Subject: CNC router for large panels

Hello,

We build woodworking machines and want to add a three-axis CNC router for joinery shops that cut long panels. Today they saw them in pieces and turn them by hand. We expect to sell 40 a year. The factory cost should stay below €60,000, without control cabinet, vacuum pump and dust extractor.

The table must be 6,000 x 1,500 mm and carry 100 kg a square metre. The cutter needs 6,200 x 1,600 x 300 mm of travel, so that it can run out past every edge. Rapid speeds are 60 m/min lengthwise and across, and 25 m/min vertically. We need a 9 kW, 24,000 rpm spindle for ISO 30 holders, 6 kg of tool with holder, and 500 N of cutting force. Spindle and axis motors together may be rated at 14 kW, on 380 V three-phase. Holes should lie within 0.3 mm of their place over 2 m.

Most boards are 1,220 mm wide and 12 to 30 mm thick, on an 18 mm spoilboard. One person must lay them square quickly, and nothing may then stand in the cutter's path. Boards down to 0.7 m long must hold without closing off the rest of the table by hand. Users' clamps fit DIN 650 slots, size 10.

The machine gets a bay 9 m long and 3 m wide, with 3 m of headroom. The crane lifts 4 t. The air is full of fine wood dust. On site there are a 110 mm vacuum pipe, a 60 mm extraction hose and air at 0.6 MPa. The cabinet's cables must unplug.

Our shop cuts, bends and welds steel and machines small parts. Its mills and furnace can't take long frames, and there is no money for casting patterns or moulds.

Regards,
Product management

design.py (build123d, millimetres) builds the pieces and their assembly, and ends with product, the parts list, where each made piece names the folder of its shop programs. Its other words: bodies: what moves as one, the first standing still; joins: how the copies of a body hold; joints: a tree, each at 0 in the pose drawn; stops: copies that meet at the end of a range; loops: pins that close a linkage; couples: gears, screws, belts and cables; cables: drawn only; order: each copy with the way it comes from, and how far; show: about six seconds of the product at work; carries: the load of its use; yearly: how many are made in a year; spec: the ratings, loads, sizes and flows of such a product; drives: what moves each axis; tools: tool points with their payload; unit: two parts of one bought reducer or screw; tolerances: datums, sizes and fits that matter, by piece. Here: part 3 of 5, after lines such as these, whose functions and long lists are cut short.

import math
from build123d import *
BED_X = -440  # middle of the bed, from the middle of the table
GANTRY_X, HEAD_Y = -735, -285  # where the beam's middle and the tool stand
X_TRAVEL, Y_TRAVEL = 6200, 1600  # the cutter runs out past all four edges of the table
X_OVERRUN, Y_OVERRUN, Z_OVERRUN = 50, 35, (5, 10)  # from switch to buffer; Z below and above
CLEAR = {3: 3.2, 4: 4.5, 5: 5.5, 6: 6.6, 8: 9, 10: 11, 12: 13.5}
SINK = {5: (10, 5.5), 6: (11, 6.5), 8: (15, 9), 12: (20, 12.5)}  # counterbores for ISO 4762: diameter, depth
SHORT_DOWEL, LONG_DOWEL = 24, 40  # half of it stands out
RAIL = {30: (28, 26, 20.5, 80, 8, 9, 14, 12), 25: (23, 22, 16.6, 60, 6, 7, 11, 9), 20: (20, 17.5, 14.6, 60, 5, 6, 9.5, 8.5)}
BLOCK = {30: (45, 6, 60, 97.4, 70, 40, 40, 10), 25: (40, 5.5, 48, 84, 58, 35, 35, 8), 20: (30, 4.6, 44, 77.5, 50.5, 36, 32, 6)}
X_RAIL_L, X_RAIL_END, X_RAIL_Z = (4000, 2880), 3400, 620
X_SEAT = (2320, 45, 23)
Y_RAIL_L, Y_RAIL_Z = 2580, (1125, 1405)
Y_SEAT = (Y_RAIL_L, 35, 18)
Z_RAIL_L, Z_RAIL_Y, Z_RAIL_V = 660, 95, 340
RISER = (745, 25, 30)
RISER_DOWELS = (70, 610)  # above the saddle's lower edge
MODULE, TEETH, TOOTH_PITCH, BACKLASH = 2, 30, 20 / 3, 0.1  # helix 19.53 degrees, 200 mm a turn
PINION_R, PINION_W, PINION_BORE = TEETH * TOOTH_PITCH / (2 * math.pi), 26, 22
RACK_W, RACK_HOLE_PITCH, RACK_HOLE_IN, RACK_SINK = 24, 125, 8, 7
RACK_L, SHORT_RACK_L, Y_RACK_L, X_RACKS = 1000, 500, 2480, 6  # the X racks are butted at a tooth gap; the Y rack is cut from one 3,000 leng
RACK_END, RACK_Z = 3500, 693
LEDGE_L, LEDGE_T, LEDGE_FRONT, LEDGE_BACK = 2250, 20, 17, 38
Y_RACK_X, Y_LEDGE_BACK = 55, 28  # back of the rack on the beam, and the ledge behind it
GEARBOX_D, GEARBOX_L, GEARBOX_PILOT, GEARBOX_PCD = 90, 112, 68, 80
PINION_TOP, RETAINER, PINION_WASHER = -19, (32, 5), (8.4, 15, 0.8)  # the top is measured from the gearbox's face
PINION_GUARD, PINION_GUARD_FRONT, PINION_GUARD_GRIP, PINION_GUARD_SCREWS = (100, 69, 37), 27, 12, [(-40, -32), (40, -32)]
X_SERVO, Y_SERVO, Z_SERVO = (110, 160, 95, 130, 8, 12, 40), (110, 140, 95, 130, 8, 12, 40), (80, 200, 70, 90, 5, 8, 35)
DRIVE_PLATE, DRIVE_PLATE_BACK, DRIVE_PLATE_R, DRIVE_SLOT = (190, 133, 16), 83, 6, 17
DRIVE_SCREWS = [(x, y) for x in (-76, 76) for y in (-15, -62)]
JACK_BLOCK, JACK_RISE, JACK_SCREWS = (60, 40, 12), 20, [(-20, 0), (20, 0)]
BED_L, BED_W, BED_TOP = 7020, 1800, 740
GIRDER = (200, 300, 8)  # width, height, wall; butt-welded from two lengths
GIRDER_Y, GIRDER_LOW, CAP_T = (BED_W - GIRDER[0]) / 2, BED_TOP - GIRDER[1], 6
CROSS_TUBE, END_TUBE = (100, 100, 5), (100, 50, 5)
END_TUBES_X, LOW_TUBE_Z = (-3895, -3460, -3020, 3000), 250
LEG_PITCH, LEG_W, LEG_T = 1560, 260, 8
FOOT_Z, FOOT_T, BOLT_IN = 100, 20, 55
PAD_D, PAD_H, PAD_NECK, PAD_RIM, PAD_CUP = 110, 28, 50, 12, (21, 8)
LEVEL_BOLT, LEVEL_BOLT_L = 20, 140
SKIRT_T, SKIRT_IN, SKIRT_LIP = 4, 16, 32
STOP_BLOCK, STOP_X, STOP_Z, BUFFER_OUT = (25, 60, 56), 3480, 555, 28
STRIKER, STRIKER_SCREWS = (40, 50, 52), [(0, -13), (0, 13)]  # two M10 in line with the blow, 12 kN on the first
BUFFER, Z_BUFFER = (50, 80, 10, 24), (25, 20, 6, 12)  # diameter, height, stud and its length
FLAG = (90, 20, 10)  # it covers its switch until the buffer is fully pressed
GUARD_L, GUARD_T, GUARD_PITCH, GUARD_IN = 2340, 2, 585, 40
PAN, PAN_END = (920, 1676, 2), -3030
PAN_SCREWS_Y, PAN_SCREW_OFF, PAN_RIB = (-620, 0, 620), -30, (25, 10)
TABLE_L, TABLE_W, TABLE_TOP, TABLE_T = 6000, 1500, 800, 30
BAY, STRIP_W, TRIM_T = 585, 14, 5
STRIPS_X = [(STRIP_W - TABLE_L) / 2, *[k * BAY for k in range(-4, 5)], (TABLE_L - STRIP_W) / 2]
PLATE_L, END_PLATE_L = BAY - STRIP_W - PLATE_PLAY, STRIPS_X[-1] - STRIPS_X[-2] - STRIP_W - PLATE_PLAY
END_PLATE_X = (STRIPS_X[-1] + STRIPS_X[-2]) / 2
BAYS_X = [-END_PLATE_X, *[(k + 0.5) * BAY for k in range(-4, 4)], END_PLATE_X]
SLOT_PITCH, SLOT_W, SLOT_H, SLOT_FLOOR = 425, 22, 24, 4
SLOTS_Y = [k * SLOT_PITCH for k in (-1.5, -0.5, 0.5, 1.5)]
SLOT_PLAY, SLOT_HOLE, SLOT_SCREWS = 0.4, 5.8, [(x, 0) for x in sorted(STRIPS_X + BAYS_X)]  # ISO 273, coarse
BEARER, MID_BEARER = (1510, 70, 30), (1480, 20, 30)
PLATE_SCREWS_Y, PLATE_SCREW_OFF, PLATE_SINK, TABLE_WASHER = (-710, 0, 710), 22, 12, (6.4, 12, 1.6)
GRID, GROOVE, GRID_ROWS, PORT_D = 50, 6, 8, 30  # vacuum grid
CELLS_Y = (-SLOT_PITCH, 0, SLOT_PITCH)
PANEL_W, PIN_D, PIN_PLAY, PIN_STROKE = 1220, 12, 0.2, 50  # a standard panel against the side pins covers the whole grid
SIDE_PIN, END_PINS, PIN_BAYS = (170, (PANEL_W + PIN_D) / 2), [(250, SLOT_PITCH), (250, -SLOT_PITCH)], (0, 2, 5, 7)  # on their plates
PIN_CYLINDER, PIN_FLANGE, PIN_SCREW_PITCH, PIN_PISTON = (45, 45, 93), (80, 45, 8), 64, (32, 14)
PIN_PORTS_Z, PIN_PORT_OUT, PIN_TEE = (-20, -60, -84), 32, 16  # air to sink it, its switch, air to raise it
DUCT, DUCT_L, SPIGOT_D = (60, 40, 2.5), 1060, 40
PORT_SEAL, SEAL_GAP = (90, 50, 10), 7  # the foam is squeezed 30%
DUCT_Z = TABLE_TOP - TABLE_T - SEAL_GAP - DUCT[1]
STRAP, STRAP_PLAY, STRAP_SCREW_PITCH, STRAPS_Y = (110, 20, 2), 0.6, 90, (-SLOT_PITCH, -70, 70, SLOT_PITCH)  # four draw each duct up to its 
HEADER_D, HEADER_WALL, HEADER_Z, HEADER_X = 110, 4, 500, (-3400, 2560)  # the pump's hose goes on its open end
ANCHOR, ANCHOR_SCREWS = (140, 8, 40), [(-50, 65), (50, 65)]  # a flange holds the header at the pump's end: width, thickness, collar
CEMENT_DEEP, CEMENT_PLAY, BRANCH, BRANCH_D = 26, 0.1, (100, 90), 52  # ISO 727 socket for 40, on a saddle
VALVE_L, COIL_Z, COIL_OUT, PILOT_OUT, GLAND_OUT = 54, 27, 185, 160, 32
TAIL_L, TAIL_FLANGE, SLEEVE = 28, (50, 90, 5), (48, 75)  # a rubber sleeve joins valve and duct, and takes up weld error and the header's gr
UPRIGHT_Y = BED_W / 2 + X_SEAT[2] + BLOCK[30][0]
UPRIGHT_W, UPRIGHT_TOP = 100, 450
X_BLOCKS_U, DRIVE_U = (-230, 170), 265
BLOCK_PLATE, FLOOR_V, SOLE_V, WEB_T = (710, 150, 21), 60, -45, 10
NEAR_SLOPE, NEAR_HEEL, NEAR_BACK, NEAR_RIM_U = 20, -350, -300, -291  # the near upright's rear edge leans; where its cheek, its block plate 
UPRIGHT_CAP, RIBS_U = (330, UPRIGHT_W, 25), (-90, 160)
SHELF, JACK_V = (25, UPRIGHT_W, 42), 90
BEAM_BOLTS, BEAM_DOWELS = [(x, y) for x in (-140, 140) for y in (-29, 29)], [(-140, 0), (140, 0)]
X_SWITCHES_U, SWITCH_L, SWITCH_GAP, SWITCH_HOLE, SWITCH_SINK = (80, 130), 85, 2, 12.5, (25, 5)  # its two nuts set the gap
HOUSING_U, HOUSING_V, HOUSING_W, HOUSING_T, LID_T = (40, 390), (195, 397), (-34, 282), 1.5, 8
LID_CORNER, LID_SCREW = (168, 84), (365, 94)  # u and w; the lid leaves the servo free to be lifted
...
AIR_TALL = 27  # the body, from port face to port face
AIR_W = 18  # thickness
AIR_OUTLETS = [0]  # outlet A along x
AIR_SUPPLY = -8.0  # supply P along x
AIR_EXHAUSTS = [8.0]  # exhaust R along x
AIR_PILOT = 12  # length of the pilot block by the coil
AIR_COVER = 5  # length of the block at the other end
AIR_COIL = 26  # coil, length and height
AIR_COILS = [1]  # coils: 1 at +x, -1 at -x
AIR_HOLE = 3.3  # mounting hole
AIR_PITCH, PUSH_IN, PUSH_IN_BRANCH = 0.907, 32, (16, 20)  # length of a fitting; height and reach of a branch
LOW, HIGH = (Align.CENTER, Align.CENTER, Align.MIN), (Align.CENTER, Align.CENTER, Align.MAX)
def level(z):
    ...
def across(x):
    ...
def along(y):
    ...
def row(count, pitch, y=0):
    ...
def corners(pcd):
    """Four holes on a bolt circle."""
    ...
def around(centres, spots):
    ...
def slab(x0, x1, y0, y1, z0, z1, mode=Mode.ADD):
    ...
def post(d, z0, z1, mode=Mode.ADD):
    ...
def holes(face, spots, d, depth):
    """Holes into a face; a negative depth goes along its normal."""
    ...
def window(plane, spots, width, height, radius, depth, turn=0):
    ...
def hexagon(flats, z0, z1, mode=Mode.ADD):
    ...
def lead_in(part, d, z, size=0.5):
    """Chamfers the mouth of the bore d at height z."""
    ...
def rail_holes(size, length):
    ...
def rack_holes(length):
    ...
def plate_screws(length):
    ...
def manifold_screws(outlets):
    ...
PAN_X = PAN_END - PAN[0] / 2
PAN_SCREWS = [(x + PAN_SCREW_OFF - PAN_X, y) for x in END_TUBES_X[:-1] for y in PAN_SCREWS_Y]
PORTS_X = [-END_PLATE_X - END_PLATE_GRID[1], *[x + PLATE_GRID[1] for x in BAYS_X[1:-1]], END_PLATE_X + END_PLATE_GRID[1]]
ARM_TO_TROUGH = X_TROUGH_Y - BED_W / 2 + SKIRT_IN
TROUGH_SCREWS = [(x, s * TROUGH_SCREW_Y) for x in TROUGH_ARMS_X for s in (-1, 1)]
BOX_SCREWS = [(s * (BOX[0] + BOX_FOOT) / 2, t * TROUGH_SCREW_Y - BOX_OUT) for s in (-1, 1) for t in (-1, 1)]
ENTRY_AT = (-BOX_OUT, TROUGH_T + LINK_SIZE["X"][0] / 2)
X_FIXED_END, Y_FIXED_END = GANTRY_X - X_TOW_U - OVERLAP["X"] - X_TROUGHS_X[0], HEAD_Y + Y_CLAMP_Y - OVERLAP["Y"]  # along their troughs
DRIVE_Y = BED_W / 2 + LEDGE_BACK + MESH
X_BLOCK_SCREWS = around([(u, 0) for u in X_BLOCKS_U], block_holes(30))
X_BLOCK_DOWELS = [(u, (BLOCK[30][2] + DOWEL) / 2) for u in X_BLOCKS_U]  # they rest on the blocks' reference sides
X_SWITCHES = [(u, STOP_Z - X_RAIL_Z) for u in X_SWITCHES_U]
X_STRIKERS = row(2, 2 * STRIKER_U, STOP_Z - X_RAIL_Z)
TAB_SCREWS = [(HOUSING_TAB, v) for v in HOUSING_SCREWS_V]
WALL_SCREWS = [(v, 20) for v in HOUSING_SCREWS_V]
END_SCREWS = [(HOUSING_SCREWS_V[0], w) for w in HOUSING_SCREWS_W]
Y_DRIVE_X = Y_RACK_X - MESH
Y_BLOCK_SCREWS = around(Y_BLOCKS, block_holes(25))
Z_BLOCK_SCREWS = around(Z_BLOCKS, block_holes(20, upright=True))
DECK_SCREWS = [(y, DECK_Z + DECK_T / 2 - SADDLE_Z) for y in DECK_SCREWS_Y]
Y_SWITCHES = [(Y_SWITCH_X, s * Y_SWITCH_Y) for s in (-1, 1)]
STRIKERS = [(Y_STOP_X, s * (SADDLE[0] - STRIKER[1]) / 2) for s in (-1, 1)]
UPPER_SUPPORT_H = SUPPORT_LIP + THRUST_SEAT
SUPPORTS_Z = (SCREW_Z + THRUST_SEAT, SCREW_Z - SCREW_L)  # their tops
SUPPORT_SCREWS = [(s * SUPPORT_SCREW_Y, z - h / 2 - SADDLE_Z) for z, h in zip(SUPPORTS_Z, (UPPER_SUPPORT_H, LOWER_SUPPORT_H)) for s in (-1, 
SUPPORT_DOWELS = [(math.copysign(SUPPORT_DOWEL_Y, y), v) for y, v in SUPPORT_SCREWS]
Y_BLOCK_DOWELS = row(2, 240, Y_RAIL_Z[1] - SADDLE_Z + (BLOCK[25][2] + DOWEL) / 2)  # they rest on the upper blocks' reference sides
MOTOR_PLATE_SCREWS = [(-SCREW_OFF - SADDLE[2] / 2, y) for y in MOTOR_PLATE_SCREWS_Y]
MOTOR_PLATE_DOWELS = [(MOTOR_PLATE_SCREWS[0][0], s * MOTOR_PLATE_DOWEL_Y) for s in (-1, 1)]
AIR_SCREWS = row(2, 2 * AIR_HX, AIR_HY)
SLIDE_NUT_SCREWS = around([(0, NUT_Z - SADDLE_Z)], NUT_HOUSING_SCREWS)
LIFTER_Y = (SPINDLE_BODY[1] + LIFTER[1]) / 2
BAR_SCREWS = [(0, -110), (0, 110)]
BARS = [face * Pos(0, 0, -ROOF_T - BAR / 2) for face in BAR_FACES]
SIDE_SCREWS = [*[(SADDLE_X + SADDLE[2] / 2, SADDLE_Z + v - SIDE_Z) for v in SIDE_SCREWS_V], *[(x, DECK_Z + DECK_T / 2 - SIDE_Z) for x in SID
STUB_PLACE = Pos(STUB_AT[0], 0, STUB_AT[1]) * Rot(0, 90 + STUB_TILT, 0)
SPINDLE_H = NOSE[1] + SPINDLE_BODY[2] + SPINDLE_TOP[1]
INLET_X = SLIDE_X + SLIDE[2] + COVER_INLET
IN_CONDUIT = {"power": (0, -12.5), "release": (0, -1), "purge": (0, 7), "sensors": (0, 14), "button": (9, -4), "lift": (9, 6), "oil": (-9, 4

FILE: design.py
def make_air_ends():
    with BuildPart() as ends:
        for side, long in ((1, AIR_PILOT), (-1, AIR_COVER)):
            with Locations((side * (AIR_BODY + long) / 2, 0, AIR_W / 2)):
                Box(long, AIR_TALL - 1, AIR_W - 0.6)
        fillet(ends.edges().filter_by(Axis.X), 1)
        for side in AIR_COILS:  # the button that switches the valve by hand
            with Locations(Location((side * (AIR_BODY + AIR_PILOT) / 2, AIR_TALL / 2 - 0.5, AIR_W / 2), (90, 0, 0))):
                Cylinder(3.2, 4, mode=Mode.SUBTRACT)
                Cylinder(2.5, 4)
    return ends.part


def make_air_coil():
    with BuildPart() as coil:
        for side in AIR_COILS:
            x, top = side * (AIR_BODY / 2 + AIR_PILOT), AIR_TALL / 2 - 1
            with Locations((x + side * (AIR_COIL / 2 + 0.1), top - AIR_COIL / 2, AIR_W / 2)):
                Box(AIR_COIL - 0.2, AIR_COIL, AIR_W - 0.4)
            with Locations((x + side * (AIR_COIL / 2 + 0.5), top + 13, AIR_W / 2)):
                Box(AIR_COIL - 1, 26, AIR_W - 2)  # the plug
            with Locations(Location((x + side * (AIR_COIL + 2), top + 15, AIR_W / 2), (0, 90, 0))):
                Cylinder(0.36 * AIR_W, 12)  # its cable gland
                Cylinder(3.5, 13, mode=Mode.SUBTRACT)
            with Locations(Location((x + side * (AIR_COIL + 1.5), top - AIR_COIL / 2, AIR_W / 2), (0, 90, 0))):
                Cylinder(0.34 * AIR_W, 5)  # the nut that holds the coil
            with Locations((x + side * AIR_COIL / 2, top + 26, AIR_W / 2)):
                with Locations(Rotation(90, 0, 0)):
                    Cylinder(2.5, 3, mode=Mode.SUBTRACT)  # the plug's screw, sunk
        chamfer(coil.edges().filter_by(Axis.Y), 0.8)
    return coil.part


def make_push_in(branch):
    with BuildPart() as fitting:
        post(AIR_D, -6, 0)
        hexagon(14, 0, 6)
        post(13.5, 6, PUSH_IN)
        if branch:
            with Locations(along(0)), Locations((0, PUSH_IN_BRANCH[0])):
                post(12, -PUSH_IN_BRANCH[1], 0)
                post(4, -PUSH_IN_BRANCH[1], 0, Mode.SUBTRACT)
        post(5, -6, PUSH_IN, Mode.SUBTRACT)
    return fitting.part


def make_silencer():
    with BuildPart() as silencer:
        post(AIR_DE, -6, 0)
        hexagon(12, 0, 4)
        post(9, 4, 18)
    return silencer.part


def make_purge_regulator():
    with BuildPart() as regulator:
        Box(*REGULATOR, align=LOW)
        with Locations(*REGULATOR_PORTS):
            post(12, 0, REGULATOR_TOP)
        with Locations(along(-REGULATOR[1] / 2)), Locations((0, REGULATOR[2] / 2)):  # locking knob
            post(16, 0, 22)
        holes(level(REGULATOR[2]), AIR_SCREWS, AIR_HOLE, REGULATOR[2])
    return regulator.part


def make_header_branch():
    floor = HEADER_D / 2 + HEADER_WALL
    with BuildPart() as branch:
        Cylinder(floor, BRANCH[0], rotation=(0, 90, 0))
        Box(*BRANCH, HEADER_D, align=LOW, mode=Mode.INTERSECT)
        post(BRANCH_D, 0, floor + CEMENT_DEEP)
        Cylinder(HEADER_D / 2, BRANCH[0], rotation=(0, 90, 0), mode=Mode.SUBTRACT)
        post(SPIGOT_D - 2 * HEADER_WALL, 0, floor + CEMENT_DEEP, Mode.SUBTRACT)
        post(SPIGOT_D + CEMENT_PLAY, floor, floor + CEMENT_DEEP, Mode.SUBTRACT)
        lead_in(branch, SPIGOT_D + CEMENT_PLAY, floor + CEMENT_DEEP, 1)
    return branch.part


def make_zone_valve():
    # Its passage stands open; the gate, which a spring shuts and air opens with 480 N, is inside the unit
    with BuildPart() as valve:
        post(SPIGOT_D, -CEMENT_DEEP, VALVE_L + TAIL_L)
        post(BRANCH_D, 0, VALVE_L)
        slab(-35, 35, -35, 75, COIL_Z - 11, COIL_Z + 11)
        with Locations(along(0)), Locations((0, COIL_Z)):  # air cylinder
            post(40, 10 - PILOT_OUT, -75)
        slab(-15, 15, PILOT_OUT - 10, COIL_OUT + 12, COIL_Z - 15, COIL_Z + 15)  # pilot valve
        for d, out in ((18, COIL_OUT), (12, PILOT_OUT)):  # a cable gland and a push-in fitting each side
            with Locations(across(0)), Locations((out, COIL_Z)):
                post(d, -GLAND_OUT, GLAND_OUT)
        post(SPIGOT_D - 2 * HEADER_WALL, -CEMENT_DEEP, VALVE_L + TAIL_L, Mode.SUBTRACT)
    return valve.part


def make_duct_tail():
    with BuildPart() as tail:
        Box(*TAIL_FLANGE, align=HIGH)
        post(SPIGOT_D, -TAIL_FLANGE[2] - TAIL_L, 0)
        chamfer(tail.edges().sort_by(Axis.Z)[0], 1)
        post(SPIGOT_D - CEMENT_PLAY, 0, DUCT[2])
        post(SPIGOT_D - 2 * HEADER_WALL, -TAIL_FLANGE[2] - TAIL_L, DUCT[2], Mode.SUBTRACT)
    return tail.part


def make_zone_sleeve():
    d, length = SLEEVE
    with BuildPart() as sleeve:
        post(d, 0, length)
        for z in (13, length - 13):  # worm-drive clips
            post(d + 1.5, z - 6, z + 6)
            with Locations(along(0)), Locations((d / 2 + 4, z)):
                post(10, -10, 10)
        post(SPIGOT_D, 0, length, Mode.SUBTRACT)
    return sleeve.part


def make_header_anchor():
    width, thick, collar = ANCHOR
    with BuildPart() as anchor:
        slab(-width / 2, width / 2, -width / 2, ANCHOR_SCREWS[0][1] + 15, 0, thick)
        fillet(anchor.edges().filter_by(Axis.Z), 15)
        post(HEADER_D + 3 * HEADER_WALL, 0, collar)
        post(HEADER_D + CEMENT_PLAY, 0, collar, Mode.SUBTRACT)
        holes(level(thick), ANCHOR_SCREWS, CLEAR[6], thick)
    return anchor.part


PISTON_LOW = 7 - PIN_CYLINDER[2]


def make_locating_cylinder():
    bore, piston = PIN_PISTON
    with BuildPart() as body:
        Box(*PIN_CYLINDER, align=HIGH)
        chamfer(body.edges().filter_by(Axis.Z), 4)
        Box(*PIN_FLANGE, align=HIGH)
        for z in PIN_PORTS_Z:  # tees, so that the lines loop on to the next cylinder
            slab(-5, 5, -PIN_PORT_OUT, 0, z - 5, z + 5)
            with Locations(across(0)), Locations((-PIN_PORT_OUT, z)):
                post(12, -PIN_TEE, PIN_TEE)
        post(bore + 0.06, PISTON_LOW, PISTON_LOW + piston + PIN_STROKE, Mode.SUBTRACT)
        post(PIN_D + 0.06, PISTON_LOW, 0, Mode.SUBTRACT)
        holes(level(0), row(2, PIN_SCREW_PITCH), CLEAR[6], PIN_FLANGE[2])
    return body.part


def make_locating_pin():
    bore, piston = PIN_PISTON
    with BuildPart() as rod:
        post(PIN_D, PISTON_LOW, TABLE_T - 1)
        chamfer(rod.edges().sort_by(Axis.Z)[-1], 1)
        post(bore, PISTON_LOW, PISTON_LOW + piston)
    return rod.part


def make_port_seal():
    with BuildPart() as seal:
        Box(*PORT_SEAL, align=LOW)
        post(PORT_D + 2, 0, PORT_SEAL[2], Mode.SUBTRACT)
    return seal.part


def make_duct_plug():
    width, height, wall = DUCT
    with BuildPart() as plug:
        with BuildSketch():
            RectangleRounded(width, height, 2 * wall)
        extrude(amount=4)
        with BuildSketch():
            RectangleRounded(width - 2 * wall - 0.1, height - 2 * wall - 0.1, wall)
            Rectangle(width - 4 * wall, height - 4 * wall, mode=Mode.SUBTRACT)
        extrude(amount=-15)
    return plug.part


def make_header_cap():
    with BuildPart() as cap:
        post(HEADER_D + 2 * HEADER_WALL, -40, HEADER_WALL)
        post(HEADER_D + 0.1, -40, 0, Mode.SUBTRACT)
    return cap.part


def make_oil_pump():
    with BuildPart() as pump:
        Box(88, 88, OILER[0], align=LOW)
        fillet(pump.edges().filter_by(Axis.Z), 22)
        with BuildSketch():
            RectangleRounded(116, 116, 8)
        extrude(amount=6)
        post(OILER[1], OILER[0] - 12, OILER[0])
        holes(level(6), OILER_SCREWS, CLEAR[5], 6)
    return pump.part


def make_oil_tank():
    with BuildPart() as tank:
        post(OILER[1], 0, OILER[2])
        post(OILER[1] - 6, 3, OILER[2], Mode.SUBTRACT)
    return tank.part


def make_oil_cap():
    with BuildPart() as cap:
        post(OILER[1], 0, 16)
        chamfer(cap.edges().sort_by(Axis.Z)[-1], 6)
        post(OILER[1] - 6, -8, 0)
    return cap.part


def make_oil_manifold(outlets):
    """A bar with a port at each end and a metering unit for each outlet."""
    low, high, thick = MANIFOLD
    half = (outlets + 1) * METER_PITCH / 2
    with BuildPart() as manifold:
        slab(-half, half, low, high, 0, thick)
        with Locations(along(0)), Locations(*row(outlets, METER_PITCH, thick / 2)):
            post(10, -METER_TOP, 0)
        with Locations(across(0)), Locations((0, thick / 2)):
            post(9, -half - MANIFOLD_PORT, half + MANIFOLD_PORT)
        holes(level(thick), manifold_screws(outlets), CLEAR[5], thick)
    return manifold.part


def make_switch(length):
    """Its sensing face is z = 0."""
    with BuildPart() as switch:
        post(12, 0, length)
        post(8, length, length + 6)
    return switch.part


def make_release_button():
    with BuildPart() as button:
        post(29.5, 0, 11)
        chamfer(button.edges().sort_by(Axis.Z)[-1], 1.5)
        post(23, 10, 11, Mode.SUBTRACT)
        post(22, -13, 0)
    return button.part


def make_stop_button():
    with BuildPart() as button:
        post(40, 20, 39)
        fillet(button.edges().sort_by(Axis.Z)[-1], 9.5)
        post(18, 11, 20)
        post(29.5, 0, 11)
        post(22, -13, 0)
    return button.part


def make_stop_contacts():
    """Fixing ring and two contact blocks."""
    with BuildPart() as contacts:
        post(29, -13, -HOUSING_T)
        post(22, -13, 0, Mode.SUBTRACT)
        slab(-15, 15, -15, 15, -19, -13)
        with Locations((0, 0, -19)), GridLocations(10, 0, 2, 1):
            Box(9.7, 38, 28, align=HIGH)
    return contacts.part


def make_socket():
    """The machine is the load, so it carries the pins; the levers of the cable's hood lock on the four pegs."""
    width, length = SOCKET_CUT
    with BuildPart() as socket:
        Box(width + 8, length + 28, 4, align=LOW)
        Box(width + 6, length + 6, 28, align=LOW)
        fillet(socket.edges().filter_by(Axis.Z), 3)
        Box(width - 2, length - 2, SOCKET_BACK, align=HIGH)
        with Locations(across(0)), Locations(*row(2, 70, 16)):
            post(6, -width / 2 - 8, width / 2 + 8)
        holes(level(4), SOCKET_SCREWS, CLEAR[4], 4)
        window(level(28), [(0, 0)], width, length, 2, 20)
        with Locations(*SOCKET_PINS):
            post(4, 8, 22)
    return socket.part


def make_cable_entry():
    length, height, deep = ENTRY
    with BuildPart() as frame:
        Box(length, height, 4, align=LOW)
        Box(ENTRY_CUT[0] + 6, ENTRY_CUT[1] + 8, deep, align=LOW)
        holes(level(4), ENTRY_SCREWS, CLEAR[4], 4)
        for d, x in zip(*CLAMP["X"][:2]):
            holes(level(deep), [(-x, 0)], d, deep)
    return frame.part


def make_gland():
    with BuildPart() as gland:
        post(GLAND, -8, 0)
        hexagon(20, 0, 5)
        post(19, 5, GLAND_L)
        fillet(gland.edges().sort_by(Axis.Z)[-1], 4)
        post(10, -8, GLAND_L, Mode.SUBTRACT)
    return gland.part


def make_earth_lug():
    thick, length, axis = EARTH_LUG
    with BuildPart() as lug:
        post(12, 0, thick)
        slab(-3, 3, -14, 0, 0, thick)
        post(6.4, 0, thick, Mode.SUBTRACT)
        with Locations(along(0)), Locations((0, axis)):  # crimp barrel
            post(9, 12, length)
            post(6, 12, length, Mode.SUBTRACT)
    return lug.part


def chain_plates(axis, start, end, outer):
    """A pair of side plates along x, round about the hinge at end, with room for the next link's. Inner plates carry the pins, outer ones the bores."""
    height, _, thick, pin, _ = LINK_SIZE[axis]
    own, other = [CHAIN[axis][0] / 2 + layer * (thick + LINK_PLAY) for layer in (outer, not outer)]
    for s in (-1, 1):
        holes(along(s * (other - LINK_PLAY)), [(end, 0)], height + 1, s * (thick + 2 * LINK_PLAY))
        with BuildSketch(along(s * own)) as plate:
            with Locations(((start + end) / 2, 0)):
                Rectangle(abs(end - start), height)
            with Locations((end, 0)):
                Circle(height / 2)
        extrude(plate.sketch, -s * thick)
        with Locations(along(s * own)), Locations((end, 0)):
            post(pin + outer * LINK_PLAY, *sorted((0, -s * (2 * thick + LINK_PLAY))), Mode.SUBTRACT if outer else Mode.ADD)

def make_chain_link(axis):
    # Lugs inside the side plates stop each hinge at straight and at the bend radius, and carry the upper run
    width, (height, inside, plate, *_) = CHAIN[axis][0], LINK_SIZE[axis]
    half = width / 2 + 2 * plate + LINK_PLAY
    with BuildPart() as link:
        slab((LINK - LINK_BAR) / 2, (LINK + LINK_BAR) / 2, -half, half, -height / 2, height / 2)
        slab(0, LINK, -width / 2, width / 2, -inside / 2, inside / 2, Mode.SUBTRACT)
        chain_plates(axis, LINK / 2, 0, False)
        chain_plates(axis, LINK / 2, LINK, True)
    return link.part


def make_chain_end(axis, outer):
    """An end bracket; its foot lies under the cable clamp, which stands on the origin."""
    (height, *_, reach), (*_, screws, m) = LINK_SIZE[axis], CLAMP[axis]
    half = screws[-1] + CLAMP_END / 2
    with BuildPart() as end:
        slab(-CLAMP_T / 2, 20, -half, half, -height / 2, -CLAMP_H)
        chain_plates(axis, CLAMP_T / 2 + 1, reach, outer)
        holes(level(-CLAMP_H), [(0, y) for y in screws], CLEAR[m], height / 2 - CLAMP_H)
    return end.part


def make_conduit_fitting():
    with BuildPart() as fitting:
        post(FITTING_THREAD, -14, 0)
        hexagon(65, 0, 10)
        post(CONDUIT_D + 10, 10, FITTING_H)
        post(42, -14, FITTING_H, Mode.SUBTRACT)
        post(CONDUIT_D + 0.5, 15, FITTING_H, Mode.SUBTRACT)
    return fitting.part


# ================================================================ places
UP, DOWN, HALF_TURN, CROSSWISE = Location(), Rot(180, 0, 0), Rot(0, 0, 180), Rot(0, 0, 90)
NEAR, FRONT = Plane.XZ.location, Plane.YZ.location
FAR, BACK = HALF_TURN * NEAR, HALF_TURN * FRONT
TO_X, FROM_X, TO_Y, FROM_Y = Rot(0, 90, 0), Rot(0, -90, 0), Rot(-90, 0, 0), Rot(90, 0, 0)

BED_SIDES = [Pos(BED_X, 0) * side for side in (UP, HALF_TURN)]  # the far side is the near side, turned
GANTRY = Pos(GANTRY_X, 0)
UPRIGHTS = [GANTRY * side * Pos(0, -UPRIGHT_Y, X_RAIL_Z) * NEAR for side in (UP, HALF_TURN)]
UPRIGHT_PIECES = [("Near block plate", "Near upright floor", "Near upright cheek", "Near upright rim"), ("Block plate", "Upright floor", "Upright cheek", "Upright rim")]  # those that differ
HEAD = GANTRY * Pos(0, HEAD_Y)
HEAD_COVER = HEAD * Pos(0, 0, SIDE_Z)
Z_SCREW = HEAD * Pos(SCREW_X, 0, SCREW_Z)
SPINDLE = HEAD * Pos(TOOL_X, 0, NOSE_Z)

TABLE_PLATES = ("Table plate", "Pin table plate", "End table plate", "Pin end plate")

at, body_of = {}, {}


def place(body, name, places):
    at.setdefault(name, []).extend(places)
    body_of.setdefault(name, []).extend([body] * len(places) if isinstance(body, str) else body)


def on(bases, spots=((0, 0),), z=0, turn=UP):
    """Places at spots (x, y) or (x, y, z) of each base: a list of frames, or the name of a piece."""
    return [base * Pos(*spot) * Pos(0, 0, z) * turn for base in (at[bases] if isinstance(bases, str) else bases) for spot in spots]


def place_bed():
    def fit(name, places):
        place("bed", name, places)

    side, girder_z, table_z = -BED_W / 2, BED_TOP - GIRDER[1] / 2, TABLE_TOP - TABLE_T
    fit("Girder", on(BED_SIDES, row(2, BED_L / 2, -GIRDER_Y), girder_z))
    fit("Girder cap", on(BED_SIDES, [(BED_L / 2, -GIRDER_Y), (BED_L / 2, GIRDER_Y)], girder_z, FRONT))
    fit("Cross tube", on([UP], row(9, BAY), BED_TOP - CROSS_TUBE[1] / 2, CROSSWISE) + on(BED_SIDES[:1], row(3, LEG_PITCH), LOW_TUBE_Z, CROSSWISE))
    fit("End tube", on([UP], [(x, 0) for x in END_TUBES_X], BED_TOP - END_TUBE[1] / 2, CROSSWISE))
    fit("Bearer", on([UP], [(x, 0) for x in STRIPS_X], BED_TOP, CROSSWISE))
    fit("Mid bearer", on([UP], [(x, 0) for x in BAYS_X], BED_TOP, CROSSWISE))
    fit("Leg", on(BED_SIDES, row(5, LEG_PITCH, -GIRDER_Y), FOOT_Z + FOOT_T))
    fit("Foot plate", on("Leg", z=-FOOT_T))
    fit("Foot web", on(BED_SIDES, row(3, LEG_PITCH, side + LEG_T), FOOT_Z, NEAR))
    fit("Corner web", on(BED_SIDES, [(2 * LEG_PITCH, y) for y in (side + LEG_T, -side)], FOOT_Z, NEAR))
    fit("Skirt", on(BED_SIDES, row(4, LEG_PITCH, side + SKIRT_IN), FOOT_Z))
    fit("End member", on(BED_SIDES, [(2 * LEG_PITCH + LEG_W / 2, 0)], FOOT_Z))
    fit("X rail seat", on(BED_SIDES, row(3, X_SEAT[0], side), X_RAIL_Z, NEAR))
    fit("X rack ledge", on(BED_SIDES, [(RACK_END - (k + 0.5) * LEDGE_L, side - LEDGE_BACK) for k in range(3)], RACK_Z - LEDGE_T))
    fit("Stop block", [s * Pos(x, side, STOP_Z) * NEAR * turn for s in BED_SIDES for x, turn in ((STOP_X, UP), (-STOP_X, HALF_TURN))])
    fit("Switch flag", on(BED_SIDES, [(u + s * (X_TRAVEL + FLAG[0]) / 2, side) for u, s in zip(X_SWITCHES_U, (-1, 1))], STOP_Z, NEAR))
    fit("Header hanger", on([UP], row(9, BAY), HEADER_Z, FRONT))
    fit("Levelling pad", on(BED_SIDES, row(5, LEG_PITCH, side + BOLT_IN)))
    fit("Levelling bolt", on("Levelling pad", z=PAD_H - PAD_CUP[1] + LEVEL_BOLT_L))
    fit("Levelling nut", on("Levelling pad", z=FOOT_Z + FOOT_T))

    fit("Long X rail", on(BED_SIDES, [(X_RAIL_END - X_RAIL_L[1] - X_RAIL_L[0] / 2, side - X_SEAT[2])], X_RAIL_Z, NEAR))
    fit("Short X rail", on(BED_SIDES, [(X_RAIL_END - X_RAIL_L[1] / 2, side - X_SEAT[2])], X_RAIL_Z, NEAR))
    for name, length in zip(("Long X rail", "Short X rail"), X_RAIL_L):
        fit("X rail screw", on(name, rail_holes(30, length), RAIL[30][1] - RAIL[30][7]))
    fit("X rack", on(BED_SIDES, [(RACK_END - (k + 0.5) * RACK_L, side - LEDGE_BACK) for k in range(X_RACKS)], RACK_Z))
    fit("Short X rack", on(BED_SIDES, [(RACK_END - X_RACKS * RACK_L - SHORT_RACK_L / 2, side - LEDGE_BACK)], RACK_Z))
    fit("X rack screw", on("X rack", rack_holes(RACK_L), RACK_W - RACK_SINK) + on("Short X rack", rack_holes(SHORT_RACK_L), RACK_W - RACK_SINK))
    fit("X buffer", on("Stop block", z=BUFFER_OUT, turn=FROM_X))
    fit("Chip guard", on(BED_SIDES, row(3, GUARD_L, side + GUARD_IN), BED_TOP))
    fit("Guard screw", on("Chip guard", row(4, GUARD_PITCH), GUARD_T))
    fit("Pan", [Pos(PAN_X, 0, BED_TOP)])
    fit("Pan screw", on("Pan", PAN_SCREWS[1::3], PAN[2]))
    fit("Pan rib", on("Pan", [(0, y) for y in PAN_SCREWS_Y[::2]], PAN[2]))
    fit("Pan rib screw", on("Pan rib", PAN_SCREWS[1::3], PAN_RIB[1]))

    fit("Vacuum header", [Pos(0, 0, HEADER_Z)])
    fit("Header cap", [Pos(HEADER_X[1], 0, HEADER_Z) * FRONT])
    fit("Header anchor", on(at["Header hanger"][:1], turn=Rot(0, 180, 0)))
    fit("Anchor screw", on("Header anchor", ANCHOR_SCREWS, ANCHOR[1]))
    fit("Header branch", on("Vacuum header", [(x, 0) for x in PORTS_X]))
    fit("Zone valve", on("Header branch", z=HEADER_D / 2 + HEADER_WALL + CEMENT_DEEP))
    fit("Zone sleeve", on("Zone valve", z=VALVE_L + 2))
    fit("Duct tail", on([UP], [(x, 0) for x in PORTS_X], DUCT_Z))
    fit("Zone duct", on("Duct tail", z=DUCT[1] / 2, turn=CROSSWISE))
    fit("Duct plug", on("Zone duct", [(DUCT_L / 2, 0)], turn=FRONT) + on("Zone duct", [(-DUCT_L / 2, 0)], turn=BACK))
    fit("Port seal", on("Zone duct", [(y, 0) for y in CELLS_Y], DUCT[1] / 2))
    fit("Duct strap", on([UP], [(x, y) for x in PORTS_X for y in STRAPS_Y], table_z))
    fit("Strap screw", on("Duct strap", row(2, STRAP_SCREW_PITCH), -STRAP[2], DOWN))
    fit("Cross strip", on("Bearer", z=BEARER[2]))
    fit("T slot", on([UP], [(0, y) for y in SLOTS_Y], TABLE_TOP - SLOT_H))
    fit("T slot screw", on("T slot", SLOT_SCREWS, SLOT_FLOOR))
    fit("Table plate", on([UP], [spot for k, spot in enumerate(row(8, BAY)) if k not in PIN_BAYS], table_z))
    fit("Pin table plate", on([UP], [row(8, BAY)[k] for k in PIN_BAYS], table_z))
    fit("End table plate", on([HALF_TURN], [(END_PLATE_X, 0)], table_z))
    fit("Pin end plate", on([UP], [(END_PLATE_X, 0)], table_z))
    fit("Locating cylinder", on("Pin table plate", [SIDE_PIN]) + on("Pin end plate", END_PINS, turn=Rot(0, 0, -90)))
    fit("Locating screw", on("Locating cylinder", row(2, PIN_SCREW_PITCH), -PIN_FLANGE[2], DOWN))
    for k, cylinder in enumerate(at["Locating cylinder"], 1):
        place(f"pin {k}", "Locating pin", [cylinder])
    fit("Sheet stop", on([UP], [(STRIPS_X[-1] + PLATE_SCREW_OFF, y) for y in PLATE_SCREWS_Y[::2]], table_z))
    for name, length in zip(TABLE_PLATES, (PLATE_L, PLATE_L, END_PLATE_L, END_PLATE_L)):
        fit("Table washer", on(name, plate_screws(length), TABLE_T - PLATE_SINK))
    fit("Table screw", on("Table washer", z=TABLE_WASHER[2]) + on("Sheet stop", z=TABLE_T - PLATE_SINK))
    fit("Table trim", on([UP, HALF_TURN], [(0, -TABLE_W / 2)], TABLE_TOP - TABLE_T / 2, NEAR))
    fit("Trim screw", on("Table trim", [(x, 0) for x in STRIPS_X], TRIM_T))

    fit("X trough", on([UP], [(x, X_TROUGH_Y) for x in X_TROUGHS_X], X_TROUGH_Z))
    fit("Box base", [Pos(BOX_X, X_TROUGH_Y + BOX_OUT, X_TROUGH_Z)])
    arms = [middle + x for middle in X_TROUGHS_X for x in TROUGH_ARMS_X] + [BOX_X + x for x, _ in BOX_SCREWS[::2]]
    fit("Trough arm", on([UP], [(x - TROUGH_ARM[1] / 2, X_TROUGH_Y - ARM_TO_TROUGH) for x in arms], X_TROUGH_Z, CROSSWISE * DOWN))
    fit("Gusset", on("Trough arm", turn=TO_Y))
    fit("X trough screw", on("X trough", TROUGH_SCREWS, TROUGH_T))
    fit("Connector box", at["Box base"])
    fit("Box screw", on("Box base", BOX_SCREWS, BOX_T))
    fit("Box gasket", on("Box base", z=BOX[2]))
    fit("Box lid", on("Box gasket", z=BOX_GASKET_GAP))
    fit("Box lid screw", on("Box lid", BOX_LID_SCREWS, BOX_LID[2]))
    fit("Cable gland", on("Box base", GLANDS, turn=DOWN))
    fit("Cable entry", on("Box base", [(-BOX[0] / 2, *ENTRY_AT)], turn=BACK))
    fit("Base socket", on("Box base", [(x, BOX[1] / 2) for x in SOCKETS_X], SOCKET_Z, FAR))
    fit("Socket screw", on("Base socket", SOCKET_SCREWS, 4) + on("Cable entry", ENTRY_SCREWS, 4))
    fit("Earth boss", [Pos(BOX_X + GLANDS[1][0], BED_W / 2, EARTH_Z) * FAR])
    place_earth("bed", on("Earth boss", z=EARTH_BOSS[2]) + on("Box base", [BOX_EARTH], BOX_T, CROSSWISE))
    place_chain("X", "bed", "gantry", at["X trough"][0] * Pos(X_FIXED_END, 0, TROUGH_T) * HALF_TURN)


def chain_angles(axis, rolled=0):
    """The angle at each link's first hinge, when so many more links lie in the lower run."""
    _, lower, upper = CHAIN[axis]
    return [0] * (lower + rolled) + [LINK_TURN] * BEND_HINGES + [0] * (upper - rolled - 1) + [math.degrees(LAST_SLOPE)]


def place_chain(axis, fixed, moving, floor):
    """An energy chain from its fixed end on the trough's floor, with a bracket and a cable clamp at each end."""
    (height, *_, reach), screws = LINK_SIZE[axis], [(0, y) for y in CLAMP[axis][2]]
    start = floor * Pos(0, 0, height / 2)
    link = start * Pos(reach - LINK, 0)
    for k, angle in enumerate(chain_angles(axis), 1):
        link = link * Pos(LINK, 0) * Rot(0, -angle, 0)
        place(f"{axis} chain {k}" if k > 1 else fixed, f"{axis} chain link", [link])
    for body, name, end in ((fixed, "fixed", start), (moving, "moving", start * Pos(-OVERLAP[axis], 0, CHAIN_RISE))):
        place(body, f"{axis} chain {name} end", [end])
        place(body, f"{axis} cable clamp", [end * BACK, end * BACK * DOWN])
        place(body, f"{axis} clamp screw", on([end], screws, CLAMP_H))
    place(fixed, f"{axis} trough nut", on([floor], screws, -TROUGH_T, DOWN))


def place_earth(body, faces):
    place(body, "Earth lug", faces)
    place(body, "Earth washer", on(faces, z=EARTH_LUG[0]))
    place(body, "Earth screw", on(faces, z=EARTH_LUG[0] + EARTH_WASHER[2]))


def place_board(body, name, faces, spots):
    place(body, "Standoff", on(faces, spots))
    place(body, name, on(faces, z=STANDOFF_H))
    place(body, "Board screw", on(faces, spots, STANDOFF_H + BOARD[2]))


def place_manifold(body, name, faces, outlets):
    place(body, name, faces)
    place(body, "Manifold screw", on(faces, manifold_screws(outlets), MANIFOLD[2]))


def place_drive(body, name, axis, face, rack, rack_length, jack):
    """Servo, gearbox and pinion on their plate, with the teeth in mesh."""
    along_rack = (rack.inverse() * face).position.X + rack_length / 2
    meshed = face * Rot(0, 0, math.degrees(along_rack % TOOTH_PITCH / PINION_R))
    top, end = face * Pos(0, 0, GEARBOX_L), face * Pos(0, 0, PINION_TOP - PINION_W) * DOWN
    place(body, f"{axis} drive plate", [face])
    place(body, "Gearbox", [face])
    place(body, "Gearbox screw", on([face], corners(GEARBOX_PCD), SINK[6][1] - DRIVE_PLATE[2], DOWN))
    place(body, f"{axis} servo", [top])
    place(body, "Servo screw", on([top], corners(X_SERVO[3]), X_SERVO[5]))
    place(f"{name} rotor", f"{axis} servo rotor", [top])
    place(f"{name} rotor", "Gearbox input", [face])
    place(f"{name} pinion", "Gearbox output", [meshed])
    place(f"{name} pinion", "Pinion", [meshed])
    place(f"{name} pinion", "Pinion retainer", [end])
    place(f"{name} pinion", "Pinion washer", on([end], z=RETAINER[1]))
    place(f"{name} pinion", "Pinion screw", on([end], z=RETAINER[1] + PINION_WASHER[2]))
    place(body, "Jack block", [jack])
    place(body, "Jack block screw", on([jack], JACK_SCREWS, JACK_BLOCK[2]))
    place(body, "Jack nut", on([jack], [(0, JACK_RISE)], JACK_BLOCK[2]))
    place(body, "Jack screw", on([jack], [(0, JACK_RISE)], (jack.inverse() * face).position.Z + DRIVE_PLATE_BACK + 40))


def place_gantry():
    def fit(name, places):
        place("gantry", name, places)

    near, far = UPRIGHTS
    fit("X block", on(UPRIGHTS, [(u, 0) for u in X_BLOCKS_U], -BLOCK[30][0]))
    fit("Near block plate", [near])
    fit("Block plate", [far])
    fit("X block screw", on(UPRIGHTS, X_BLOCK_SCREWS, BLOCK_PLATE[2]))
    fit("Block dowel", on(UPRIGHTS, X_BLOCK_DOWELS, -SHORT_DOWEL / 2))
    place_manifold("gantry", "Upright manifold", on(UPRIGHTS, [UPRIGHT_MANIFOLD_AT], UPRIGHT_W, DOWN), 3)
    fit("Striker", on(UPRIGHTS, X_STRIKERS, turn=CROSSWISE))
    fit("Striker screw", on("Striker", STRIKER_SCREWS, BLOCK_PLATE[2]))
    for upright, (_, floor, cheek, _) in zip(UPRIGHTS, UPRIGHT_PIECES):
        fit(floor, on([upright], [(0, FLOOR_V - WEB_T / 2), (0, SOLE_V + WEB_T / 2)], BLOCK_PLATE[2]))
        fit(cheek, on([upright], z=UPRIGHT_W))
    fit("Near upright rim", on([near], [(NEAR_RIM_U, FLOOR_V)], turn=Rot(0, 0, 90 - NEAR_SLOPE)))
    fit("Upright rim", [far])
    fit("Upright rib", on(UPRIGHTS, [(u, 0) for u in RIBS_U]))
    fit("Upright cap", on(UPRIGHTS, [(0, UPRIGHT_TOP)], UPRIGHT_W / 2, TO_Y))
    fit("Drive shelf", on(UPRIGHTS, [(DRIVE_U + x, FLOOR_V + SHELF[2]) for x, _ in DRIVE_SCREWS[::2]], UPRIGHT_W / 2, TO_Y))

    middle = BEAM_LOW + BEAM[1] / 2
    fit("Beam", on([GANTRY], z=middle, turn=CROSSWISE))
    fit("Beam rib", on([GANTRY], [(0, y) for y in BEAM_RIBS_Y], middle, NEAR))
    fit("Beam back", on([GANTRY], [(-BEAM[0] / 2, 0)], middle, FRONT))
    fit("Beam cap", on([GANTRY, GANTRY * HALF_TURN], [(0, -BEAM_L / 2)], middle, NEAR))
    fit("Beam plug", on("Beam cap", [(0, BEAM_PLUG_V)], CAP_T))
    fit("Beam foot", at["Upright cap"])
    fit("Beam bolt", on("Beam foot", BEAM_BOLTS, BEAM_FOOT_T - SINK[12][1]))
    fit("Beam dowel", on("Beam foot", BEAM_DOWELS, -22))
    fit("Y rail seat", on([GANTRY], [(BEAM[0] / 2, 0, z) for z in Y_RAIL_Z], turn=FRONT))
    fit("Y rail", on("Y rail seat", z=Y_SEAT[2]))
    fit("Y rail screw", on("Y rail", rail_holes(25, Y_RAIL_L), RAIL[25][1] - RAIL[25][7]))
    fit("Y rack ledge", on([GANTRY], [(Y_RACK_X, 0)], BEAM_TOP, Rot(0, 0, -90)))
    fit("Y rack", on("Y rack ledge", z=LEDGE_T))
    fit("Y rack screw", on("Y rack", rack_holes(Y_RACK_L), RACK_W - RACK_SINK))
    reach = (Y_TRAVEL + SADDLE[0]) / 2 + Y_OVERRUN + BUFFER[1]
    stops = [GANTRY * Pos(Y_STOP_X, s * reach, BEAM_TOP) * Rot(0, 0, s * 90) for s in (1, -1)]
    fit("Stop block", stops)
    fit("Y buffer", on(stops, z=BUFFER_OUT, turn=FROM_X))
    fit("Switch flag", on([GANTRY], [(Y_SWITCH_X, s * ((Y_TRAVEL + FLAG[0]) / 2 + Y_SWITCH_Y)) for s in (-1, 1)], BEAM_TOP, CROSSWISE))

    for name, upright, rack in zip(("near", "far"), UPRIGHTS, at["X rack"][::X_RACKS]):
        face = upright * Pos(DRIVE_U, FLOOR_V + SHELF[2] + DRIVE_PLATE[2], DRIVE_Y - UPRIGHT_Y) * TO_Y
        place_drive("gantry", name, "X", face, rack, RACK_L, upright * Pos(DRIVE_U, JACK_V, CHEEK_FACE))
    fit("Drive washer", on("X drive plate", DRIVE_SCREWS))
    fit("Drive screw", on("X drive plate", DRIVE_SCREWS, 2))
    fit("Limit switch", on(UPRIGHTS, X_SWITCHES, BED_W / 2 + FLAG[2] + SWITCH_GAP - UPRIGHT_Y))
    fit("Switch nut", on(UPRIGHTS, X_SWITCHES, BLOCK_PLATE[2]) + on(UPRIGHTS, X_SWITCHES, turn=DOWN))
    place_board("gantry", "Junction board", on(UPRIGHTS, [BOARD_AT], CHEEK_FACE), BOARD_HOLES)

    fit("Housing bracket", UPRIGHTS)
    fit("Bracket screw", on(UPRIGHTS, BRACKET_SCREWS, CHEEK_FACE + BRACKET_T))
    fit("Housing wall", UPRIGHTS)
    fit("Wall screw", on(UPRIGHTS, [(RIBS_U[1] - WEB_T / 2 - HOUSING_T, v, w) for v, w in WALL_SCREWS], turn=FROM_X))
    fit("Wall screw", on(UPRIGHTS, [(LID_SCREW[0], HOUSING_V[1] + HOUSING_T, LID_SCREW[1])], turn=TO_Y))
    fit("Drive housing", UPRIGHTS)
    fit("Housing screw", on(UPRIGHTS, TAB_SCREWS, CHEEK_FACE + HOUSING_T) + on(UPRIGHTS, [(HOUSING_U[1], v, w) for v, w in END_SCREWS], turn=TO_X))
    fit("Near lid", on([near], [(0, HOUSING_V[1] - LID_T)]))
    fit("Far lid", on([far], [(0, HOUSING_V[1] - LID_T)]))
    for name, lid, (u, w), turn in (("Inlet grommet", "Near lid", INLET_AT, CROSSWISE), ("Oil grommet", "Near lid", OIL_HOLE_AT, UP), ("Rise grommet", "Far lid", RISE_AT, UP)):
        fit(name, on(lid, [(u, LID_T, w)], turn=TO_Y * turn))
    fit("Stop button", on(UPRIGHTS, [(HOUSING_U[0], *BUTTON_AT)], turn=FROM_X))
    fit("Stop contacts", at["Stop button"])
    fit("Oil pump", on("Near lid", [(OILER_AT[0], LID_T, OILER_AT[1])], turn=TO_Y))
    fit("Oil tank", on("Oil pump", z=OILER[0]))
    fit("Oil cap", on("Oil tank", z=OILER[2]))
    fit("Oil pump screw", on("Oil pump", OILER_SCREWS, 6))

    fit("X tow arm", on([far], z=BLOCK_PLATE[2]))
    fit("Tow arm screw", on("X tow arm", X_TOW_SCREWS, X_TOW_T))
    fit("Y trough", on([GANTRY], [(-BEAM[0] / 2, 0)], Y_TROUGH_Z))
    fit("Y trough screw", on("Y trough", [(-TROUGH_T, y) for y in Y_TROUGH_SCREWS], Y_TROUGH_SCREW_V, FROM_X))
    fit("Trough end", on("Y trough", [(0, Y_TROUGH_Y[0])], turn=NEAR))
    fit("Blanking plug", on("Trough end", [(-Y_TROUGH_W / 2, sum(TROUGH_END_V) / 2)], TROUGH_END_T))
    fit("Drop grommet", on("Y trough", [DROP_AT], TROUGH_T, CROSSWISE))
    place_earth("gantry", on([far], [UPRIGHT_EARTH], BLOCK_PLATE[2]) + on([GANTRY], [(-BEAM[0] / 2, *BEAM_EARTH)], turn=BACK))
    place_chain("Y", "gantry", "saddle", GANTRY * Pos(Y_LANES_X, Y_FIXED_END, Y_TROUGH_Z + TROUGH_T) * Rot(0, 0, -90))

def place_saddle():
    def fit(name, places):
        place("saddle", name, places)

    thick = SADDLE[2]
    fit("Saddle", on([HEAD], [(SADDLE_X, 0)], SADDLE_Z, FRONT))
    fit("Y block", on("Saddle", Y_BLOCKS[:2], -BLOCK[25][0]) + on("Saddle", Y_BLOCKS[2:], -BLOCK[25][0], HALF_TURN))
    fit("Block dowel", on("Saddle", Y_BLOCK_DOWELS, -SHORT_DOWEL / 2))
    fit("Y block screw", on("Saddle", Y_BLOCK_SCREWS, thick - SINK[6][1]))
    fit("Deck", on([HEAD], z=DECK_Z))
    fit("Striker", on("Deck", STRIKERS))
    fit("Striker screw", on("Deck", around(STRIKERS, STRIKER_SCREWS), DECK_T))
    fit("Deck screw", on("Saddle", DECK_SCREWS, thick - SINK[8][1]))
    place_drive("saddle", "cross", "Y", HEAD * Pos(Y_DRIVE_X, 0, DECK_Z) * Rot(0, 0, -90), at["Y rack"][0], Y_RACK_L, HEAD * Pos(DECK_BACK, 0, DECK_Z + DECK_T / 2) * BACK * HALF_TURN)
    fit("Pinion guard", on("Y drive plate", z=-DRIVE_PLATE[2]))
    fit("Pinion guard screw", on("Pinion guard", PINION_GUARD_SCREWS, -PINION_GUARD_GRIP, DOWN))
    fit("Drive washer", on("Y drive plate", DRIVE_SCREWS, DECK_T))
    fit("Drive screw", on("Y drive plate", DRIVE_SCREWS, DECK_T + 2))
    upper, lower = on("Saddle", Z_SWITCHES, SLIDE_X - NUT_HOUSING[0] - SWITCH_GAP - SADDLE_X, DOWN)
    fit("Limit switch", on([HEAD], Y_SWITCHES, BEAM_TOP + FLAG[2] + SWITCH_GAP) + [upper])
    fit("Short limit switch", [lower])
    fit("Switch nut", on("Deck", Y_SWITCHES, DECK_T) + on("Deck", Y_SWITCHES, turn=DOWN) + on("Saddle", Z_SWITCHES, turn=DOWN) + on("Saddle", Z_SWITCHES, thick - SWITCH_SINK[1]))
    place_board("saddle", "Head board", on("Saddle", [HEAD_BOARD_AT], turn=Rot(0, 180, 0)), HEAD_BOARD_HOLES)
    place_manifold("saddle", "Head manifold", on("Saddle", [HEAD_MANIFOLD_AT], turn=DOWN), 5)
    place_earth("saddle", on("Deck", [DECK_EARTH], DECK_T, Rot(0, 0, -90)))
    for name in ("Air valve", "Air valve ends", "Air valve coil"):
        fit(name, on("Saddle", AIR_VALVES_AT, turn=Rot(0, 180, 0)))
    fit("Purge regulator", on("Saddle", [REGULATOR_AT], turn=Rot(0, 180, 0)))
    fit("Air valve screw", on("Air valve", AIR_SCREWS, AIR_W) + on("Purge regulator", AIR_SCREWS, REGULATOR[2]))
    fit("Air fitting", on("Air valve", [(AIR_OUTLETS[0], AIR_TALL / 2)], AIR_W / 2, TO_Y))
    fit("Air tee", on("Air valve", [(AIR_SUPPLY, -AIR_TALL / 2)], AIR_W / 2, FROM_Y))
    fit("Silencer", on("Air valve", [(AIR_EXHAUSTS[0], -AIR_TALL / 2)], AIR_W / 2, FROM_Y))
    fit("Y tow arm", on("Deck", z=DECK_T))
    fit("Tow arm screw", on("Y tow arm", Y_TOW_SCREWS, Y_TOW_T))

    fit("Z riser", on("Saddle", row(2, 2 * Z_RAIL_Y, Z_RAIL_V), thick, CROSSWISE))
    fit("Riser dowel", on("Z riser", [(v - Z_RAIL_V, 0) for v in RISER_DOWELS], -LONG_DOWEL / 2))
    fit("Z rail", on("Z riser", z=RISER[2]))
    fit("Z rail screw", on("Z rail", rail_holes(20, Z_RAIL_L), RAIL[20][1] - RAIL[20][7]))
    fit("Upper support", on([HEAD], [(SCREW_X, 0)], SUPPORTS_Z[0]))
    fit("Lower support", on([HEAD], [(SCREW_X, 0)], SUPPORTS_Z[1]))
    fit("Support screw", on("Saddle", SUPPORT_SCREWS, thick + SUPPORT[0] - SINK[8][1]))
    fit("Z buffer", on("Upper support", [(0, Z_BUFFER_Y)], -UPPER_SUPPORT_H, DOWN) + on("Lower support", [(0, Z_BUFFER_Y)]))
    fit("Bearing cap", on("Upper support", z=BEARING_PROUD))
    fit("Bearing cap screw", on("Bearing cap", BEARING_CAP_SCREWS, BEARING_CAP[2]))
    fit("Thrust pair outer", [Z_SCREW])
    fit("Floating bearing outer", on("Lower support", z=-BEARING[2]))
    fit("Z motor plate", on([HEAD], [(SCREW_X, 0)], SADDLE_Z + SADDLE[1]))
    fit("Motor plate screw", on("Z motor plate", MOTOR_PLATE_SCREWS, MOTOR_PLATE[2]))
    fit("Support dowel", on("Saddle", SUPPORT_DOWELS, thick - SHORT_DOWEL / 2) + on("Z motor plate", MOTOR_PLATE_DOWELS, -SHORT_DOWEL / 2))
    fit("Z servo", on("Z motor plate", z=MOTOR_PLATE[2], turn=Rot(0, 0, -90)))
    fit("Z servo screw", on("Z servo", corners(Z_SERVO[3]), Z_SERVO[5]))
    for name, places in {
        "Ball screw": [Z_SCREW], "Thrust pair inner": [Z_SCREW], "Floating bearing inner": at["Floating bearing outer"],
        "Circlip": on("Floating bearing outer", z=-1.25), "Bearing spacer": on([Z_SCREW], z=2 * BEARING[2]),
        "Lock nut": on([Z_SCREW], z=2 * BEARING[2] + SPACER[1]), "Coupling": on([Z_SCREW], z=COUPLING[2], turn=Rot(0, 0, -90)), "Z servo rotor": at["Z servo"],
    }.items():
        place("lift screw", name, places)

    half = SADDLE[0] / 2
    fit("Head side", on([HEAD_COVER], [(0, -half), (0, half + SIDE_T)], turn=NEAR))
    near, far = at["Head side"]
    fit("Side screw", on([near], SIDE_SCREWS, SIDE_T) + on([far], SIDE_SCREWS, turn=DOWN))
    fit("Head bar", [HEAD_COVER * bar for bar in BARS])
    fit("Head roof", [HEAD_COVER])
    fit("Roof screw", on("Head bar", BAR_SCREWS, BAR / 2 + ROOF_T))
    fit("Conduit fitting", on([HEAD_COVER], [ROOF_INLET], SIDE[4][1]))
    fit("Fitting nut", on([HEAD_COVER], [ROOF_INLET], SIDE[4][1] - ROOF_T, DOWN))
    fit("Near mast leg", on([near], z=SIDE_T))
    fit("Far mast leg", [far])
    fit("Mast screw", on("Near mast leg", MAST_SCREWS, MAST_T) + on("Far mast leg", MAST_SCREWS, -MAST_T, DOWN))
    fit("Mast nut", on([near], MAST_SCREWS, turn=DOWN) + on([far], MAST_SCREWS, SIDE_T))
    fit("Mast head", on([HEAD_COVER], [(MAST[4][0], 0)], MAST[4][1] - MAST_HEAD[1] / 2, FRONT))
    fit("Hose arm", [HEAD_COVER * NEAR])
    fit("Hose stub", [HEAD_COVER * STUB_PLACE])
    fit("Hose clip", on("Hose stub", z=STUB_TUBE[2]))


def place_slide():
    def fit(name, places):
        place("slide", name, places)

    fit("Z slide", on([HEAD], [(SLIDE_X, 0)], SADDLE_Z, FRONT))
    fit("Z block", on("Z slide", Z_BLOCKS, -BLOCK[20][0], CROSSWISE))
    fit("Z block screw", on("Z slide", Z_BLOCK_SCREWS, SLIDE[2] - 5))
    fit("Nut housing", on([HEAD], [(SCREW_X, 0)], NUT_Z))
    fit("Nut housing screw", on("Z slide", SLIDE_NUT_SCREWS, SLIDE[2] - SINK[8][1]))
    fit("Ball nut", at["Nut housing"])
    fit("Ball nut screw", on("Ball nut", NUT_SCREWS, NUT_FLANGE[2]))
    fit("Tramming plate", on("Z slide", z=SLIDE[2]))
    fit("Tramming screw", on("Tramming plate", TRAM_SCREWS, TRAM[2]))
    fit("Tramming dowel", on("Tramming plate", TRAM_DOWELS, -SHORT_DOWEL / 2))
    place_manifold("slide", "Head manifold", on("Z slide", [SLIDE_MANIFOLD_AT], SLIDE[2]), 5)
    fit("Spindle screw", on("Tramming plate", SPINDLE_SCREWS, SINK[8][1], DOWN))
    fit("Spindle", [SPINDLE])
    fit("Hood cylinder", on([SPINDLE], [(0, LIFTER_Y)], NOSE[1]))
    fit("Hood cylinder screw", on("Hood cylinder", [(0, LIFTER[1] / 2 - SINK[5][1], z) for z in LIFTER_SCREWS_Z], turn=TO_Y))
    place("hood", "Hood rods", at["Hood cylinder"])
    place("hood", "Dust hood", on([SPINDLE], z=NOSE[1], turn=Rot(0, 0, HOOD_TURN)))
    place("hood", "Hood screw", on("Hood rods", HOOD_SCREWS, -HOOD_EAR, DOWN))
    place("hood", "Brush", on("Dust hood", z=-HOOD_H))
    place("hood", "Hose clip", on("Dust hood", [(HOOD_REACH, 0)], HOOD_SPIGOT[1]))
    fit("Spindle cover", on([HEAD], [(SLIDE_X + SLIDE[2], 0)], SADDLE_Z))
    fit("Release button", on("Spindle cover", [(COVER_DEEP, *RELEASE_AT)], turn=FRONT))
    fit("Release contacts", at["Release button"])
    for s, turn in ((-1, FROM_Y), (1, TO_Y)):
        fit("Cover screw", on("Spindle cover", [(TRAM[2] / 2 + 1, s * (TRAM[0] / 2 + COVER_T), v) for v in COVER_SCREWS_V], turn=turn))
    fit("Conduit fitting", on("Spindle cover", [(COVER_INLET, 0)], COVER_H))
    fit("Fitting nut", on("Spindle cover", [(COVER_INLET, 0)], COVER_H - COVER_T, DOWN))
    for name in ("Spindle shaft", "Tool holder", "Collet", "Collet nut", "Cutter"):
        place("tool", name, [SPINDLE])


place_bed()
place_gantry()
place_saddle()
place_slide()


def placed(name, piece):
    return [where * piece for where in at[name]]


# ================================================================ cables and tubes
def pointing(frame, way):
    return (frame * Pos(*way)).position - frame.position


def laid(body, frame, points, radius):
    """Points and directions along straight runs with a bend at each corner."""
    spots = [(frame * Pos(*p)).position for p in points]
    ways = [(b - a).normalized() for a, b in zip(spots, spots[1:])]
    run = [(spots[0], ways[0])]
    for corner, a, b in zip(spots[1:], ways, ways[1:]):
        tangent = radius * math.tan(math.radians(a.get_angle(b)) / 2)
        run += [(corner - a * tangent, a), (corner + b * tangent, b)]
    return [[body, list(p), list(way)] for p, way in run + [(spots[-1], ways[-1])]]


def passing(body, frame, *points):
    return [[body, list((frame * Pos(*p)).position), list(pointing(frame, way).normalized())] for p, way in points]


def cable(d, colour, *runs):
    return {"d": d, "finish": f"{colour} rubber", "through": [point for run in runs for point in run]}


def in_chain(axis, y):
    """Along one lane of an energy chain, link by link."""
    name = f"{axis} chain link"
    return [point for body, link in zip(body_of[name], at[name]) for point in passing(body, link, ((LINK / 2, y, 0), (1, 0, 0)))]


def lead(d, colour, body, frame, points):
    return cable(d, colour, laid(body, frame, points, LEAD_BEND * d))


def spot(frame, name, point=(0, 0, 0), k=0):
    """A point of a copy, as the frame sees it."""
    return tuple((frame.inverse() * at[name][k] * Pos(*point)).position)


def barrel(frame, k):
    return spot(frame, "Earth lug", (0, -EARTH_LUG[1], EARTH_LUG[2]), k)


def socket_pin(socket, pin):
    return spot(UP, "Base socket", (*SOCKET_PINS[pin], -SOCKET_BACK), socket)


def terminal(k, frame=UPRIGHTS[0], board=0):
    return spot(frame, "Junction board", (*TERMINALS[k], BOARD[2] + 5), board)


def head_terminal(name):
    return spot(HEAD, "Head board", (*HEAD_TERMINALS[name], HEAD_BOARD[2] + 5))


def from_below(name, z):
    """The last two points of a lead that rises into a plug of the head board."""
    end = head_terminal(name)
    return [(*end[:2], z), end]


def z_arch(out=0, y=0):
    """Through the conduit from the head's roof to the spindle cover."""
    x0, y0 = ROOF_INLET
    return (passing("saddle", HEAD_COVER, ((x0 - out, y0 + y, SIDE[4][1] + FITTING_H - 5), (0, 0, 1)), ((x0 - out - 27, y0 + y, 735), (0, 0, 1)), ((20, y0 / 2 + y, 950 + out), (1, 0.1, 0)))
            + passing("slide", HEAD_COVER, ((INLET_X + out, y, 440), (0, 0, -1)), ((INLET_X + out, y, SADDLE_Z + COVER_H + 15 - SIDE_Z), (0, 0, -1))))


def to_slide(name, d, points, beyond=()):
    """Up to the roof and through the conduit, then on to the points beyond or into the spindle's plug."""
    (out, y), roof = IN_CONDUIT[name], SIDE_Z + SIDE[4][1]
    inlet = [(ROOF_INLET[0] - out, ROOF_INLET[1] + y, roof - below) for below in (100, 20)]
    outlet = [(INLET_X + out, y, z) for z in (SADDLE_Z + COVER_H - 10, beyond[0][2] if beyond else NOSE_Z + SPINDLE_H + SPINDLE_PLUG[2])]
    return laid("saddle", HEAD, points + inlet, LEAD_BEND * d) + z_arch(out, y) + laid("slide", HEAD, [*outlet, *beyond], LEAD_BEND * d)


LOWER_RUN_Z, UPPER_RUN_Z = [at[f"Y chain {end} end"][0].position.Z for end in ("fixed", "moving")]
OIL_X, EARTH_X, *HEAD_LEADS_X = [Y_LANES_X - lane for lane in CLAMP["Y"][1]]
RISE_Y = UPRIGHT_Y + RISE_AT[1]
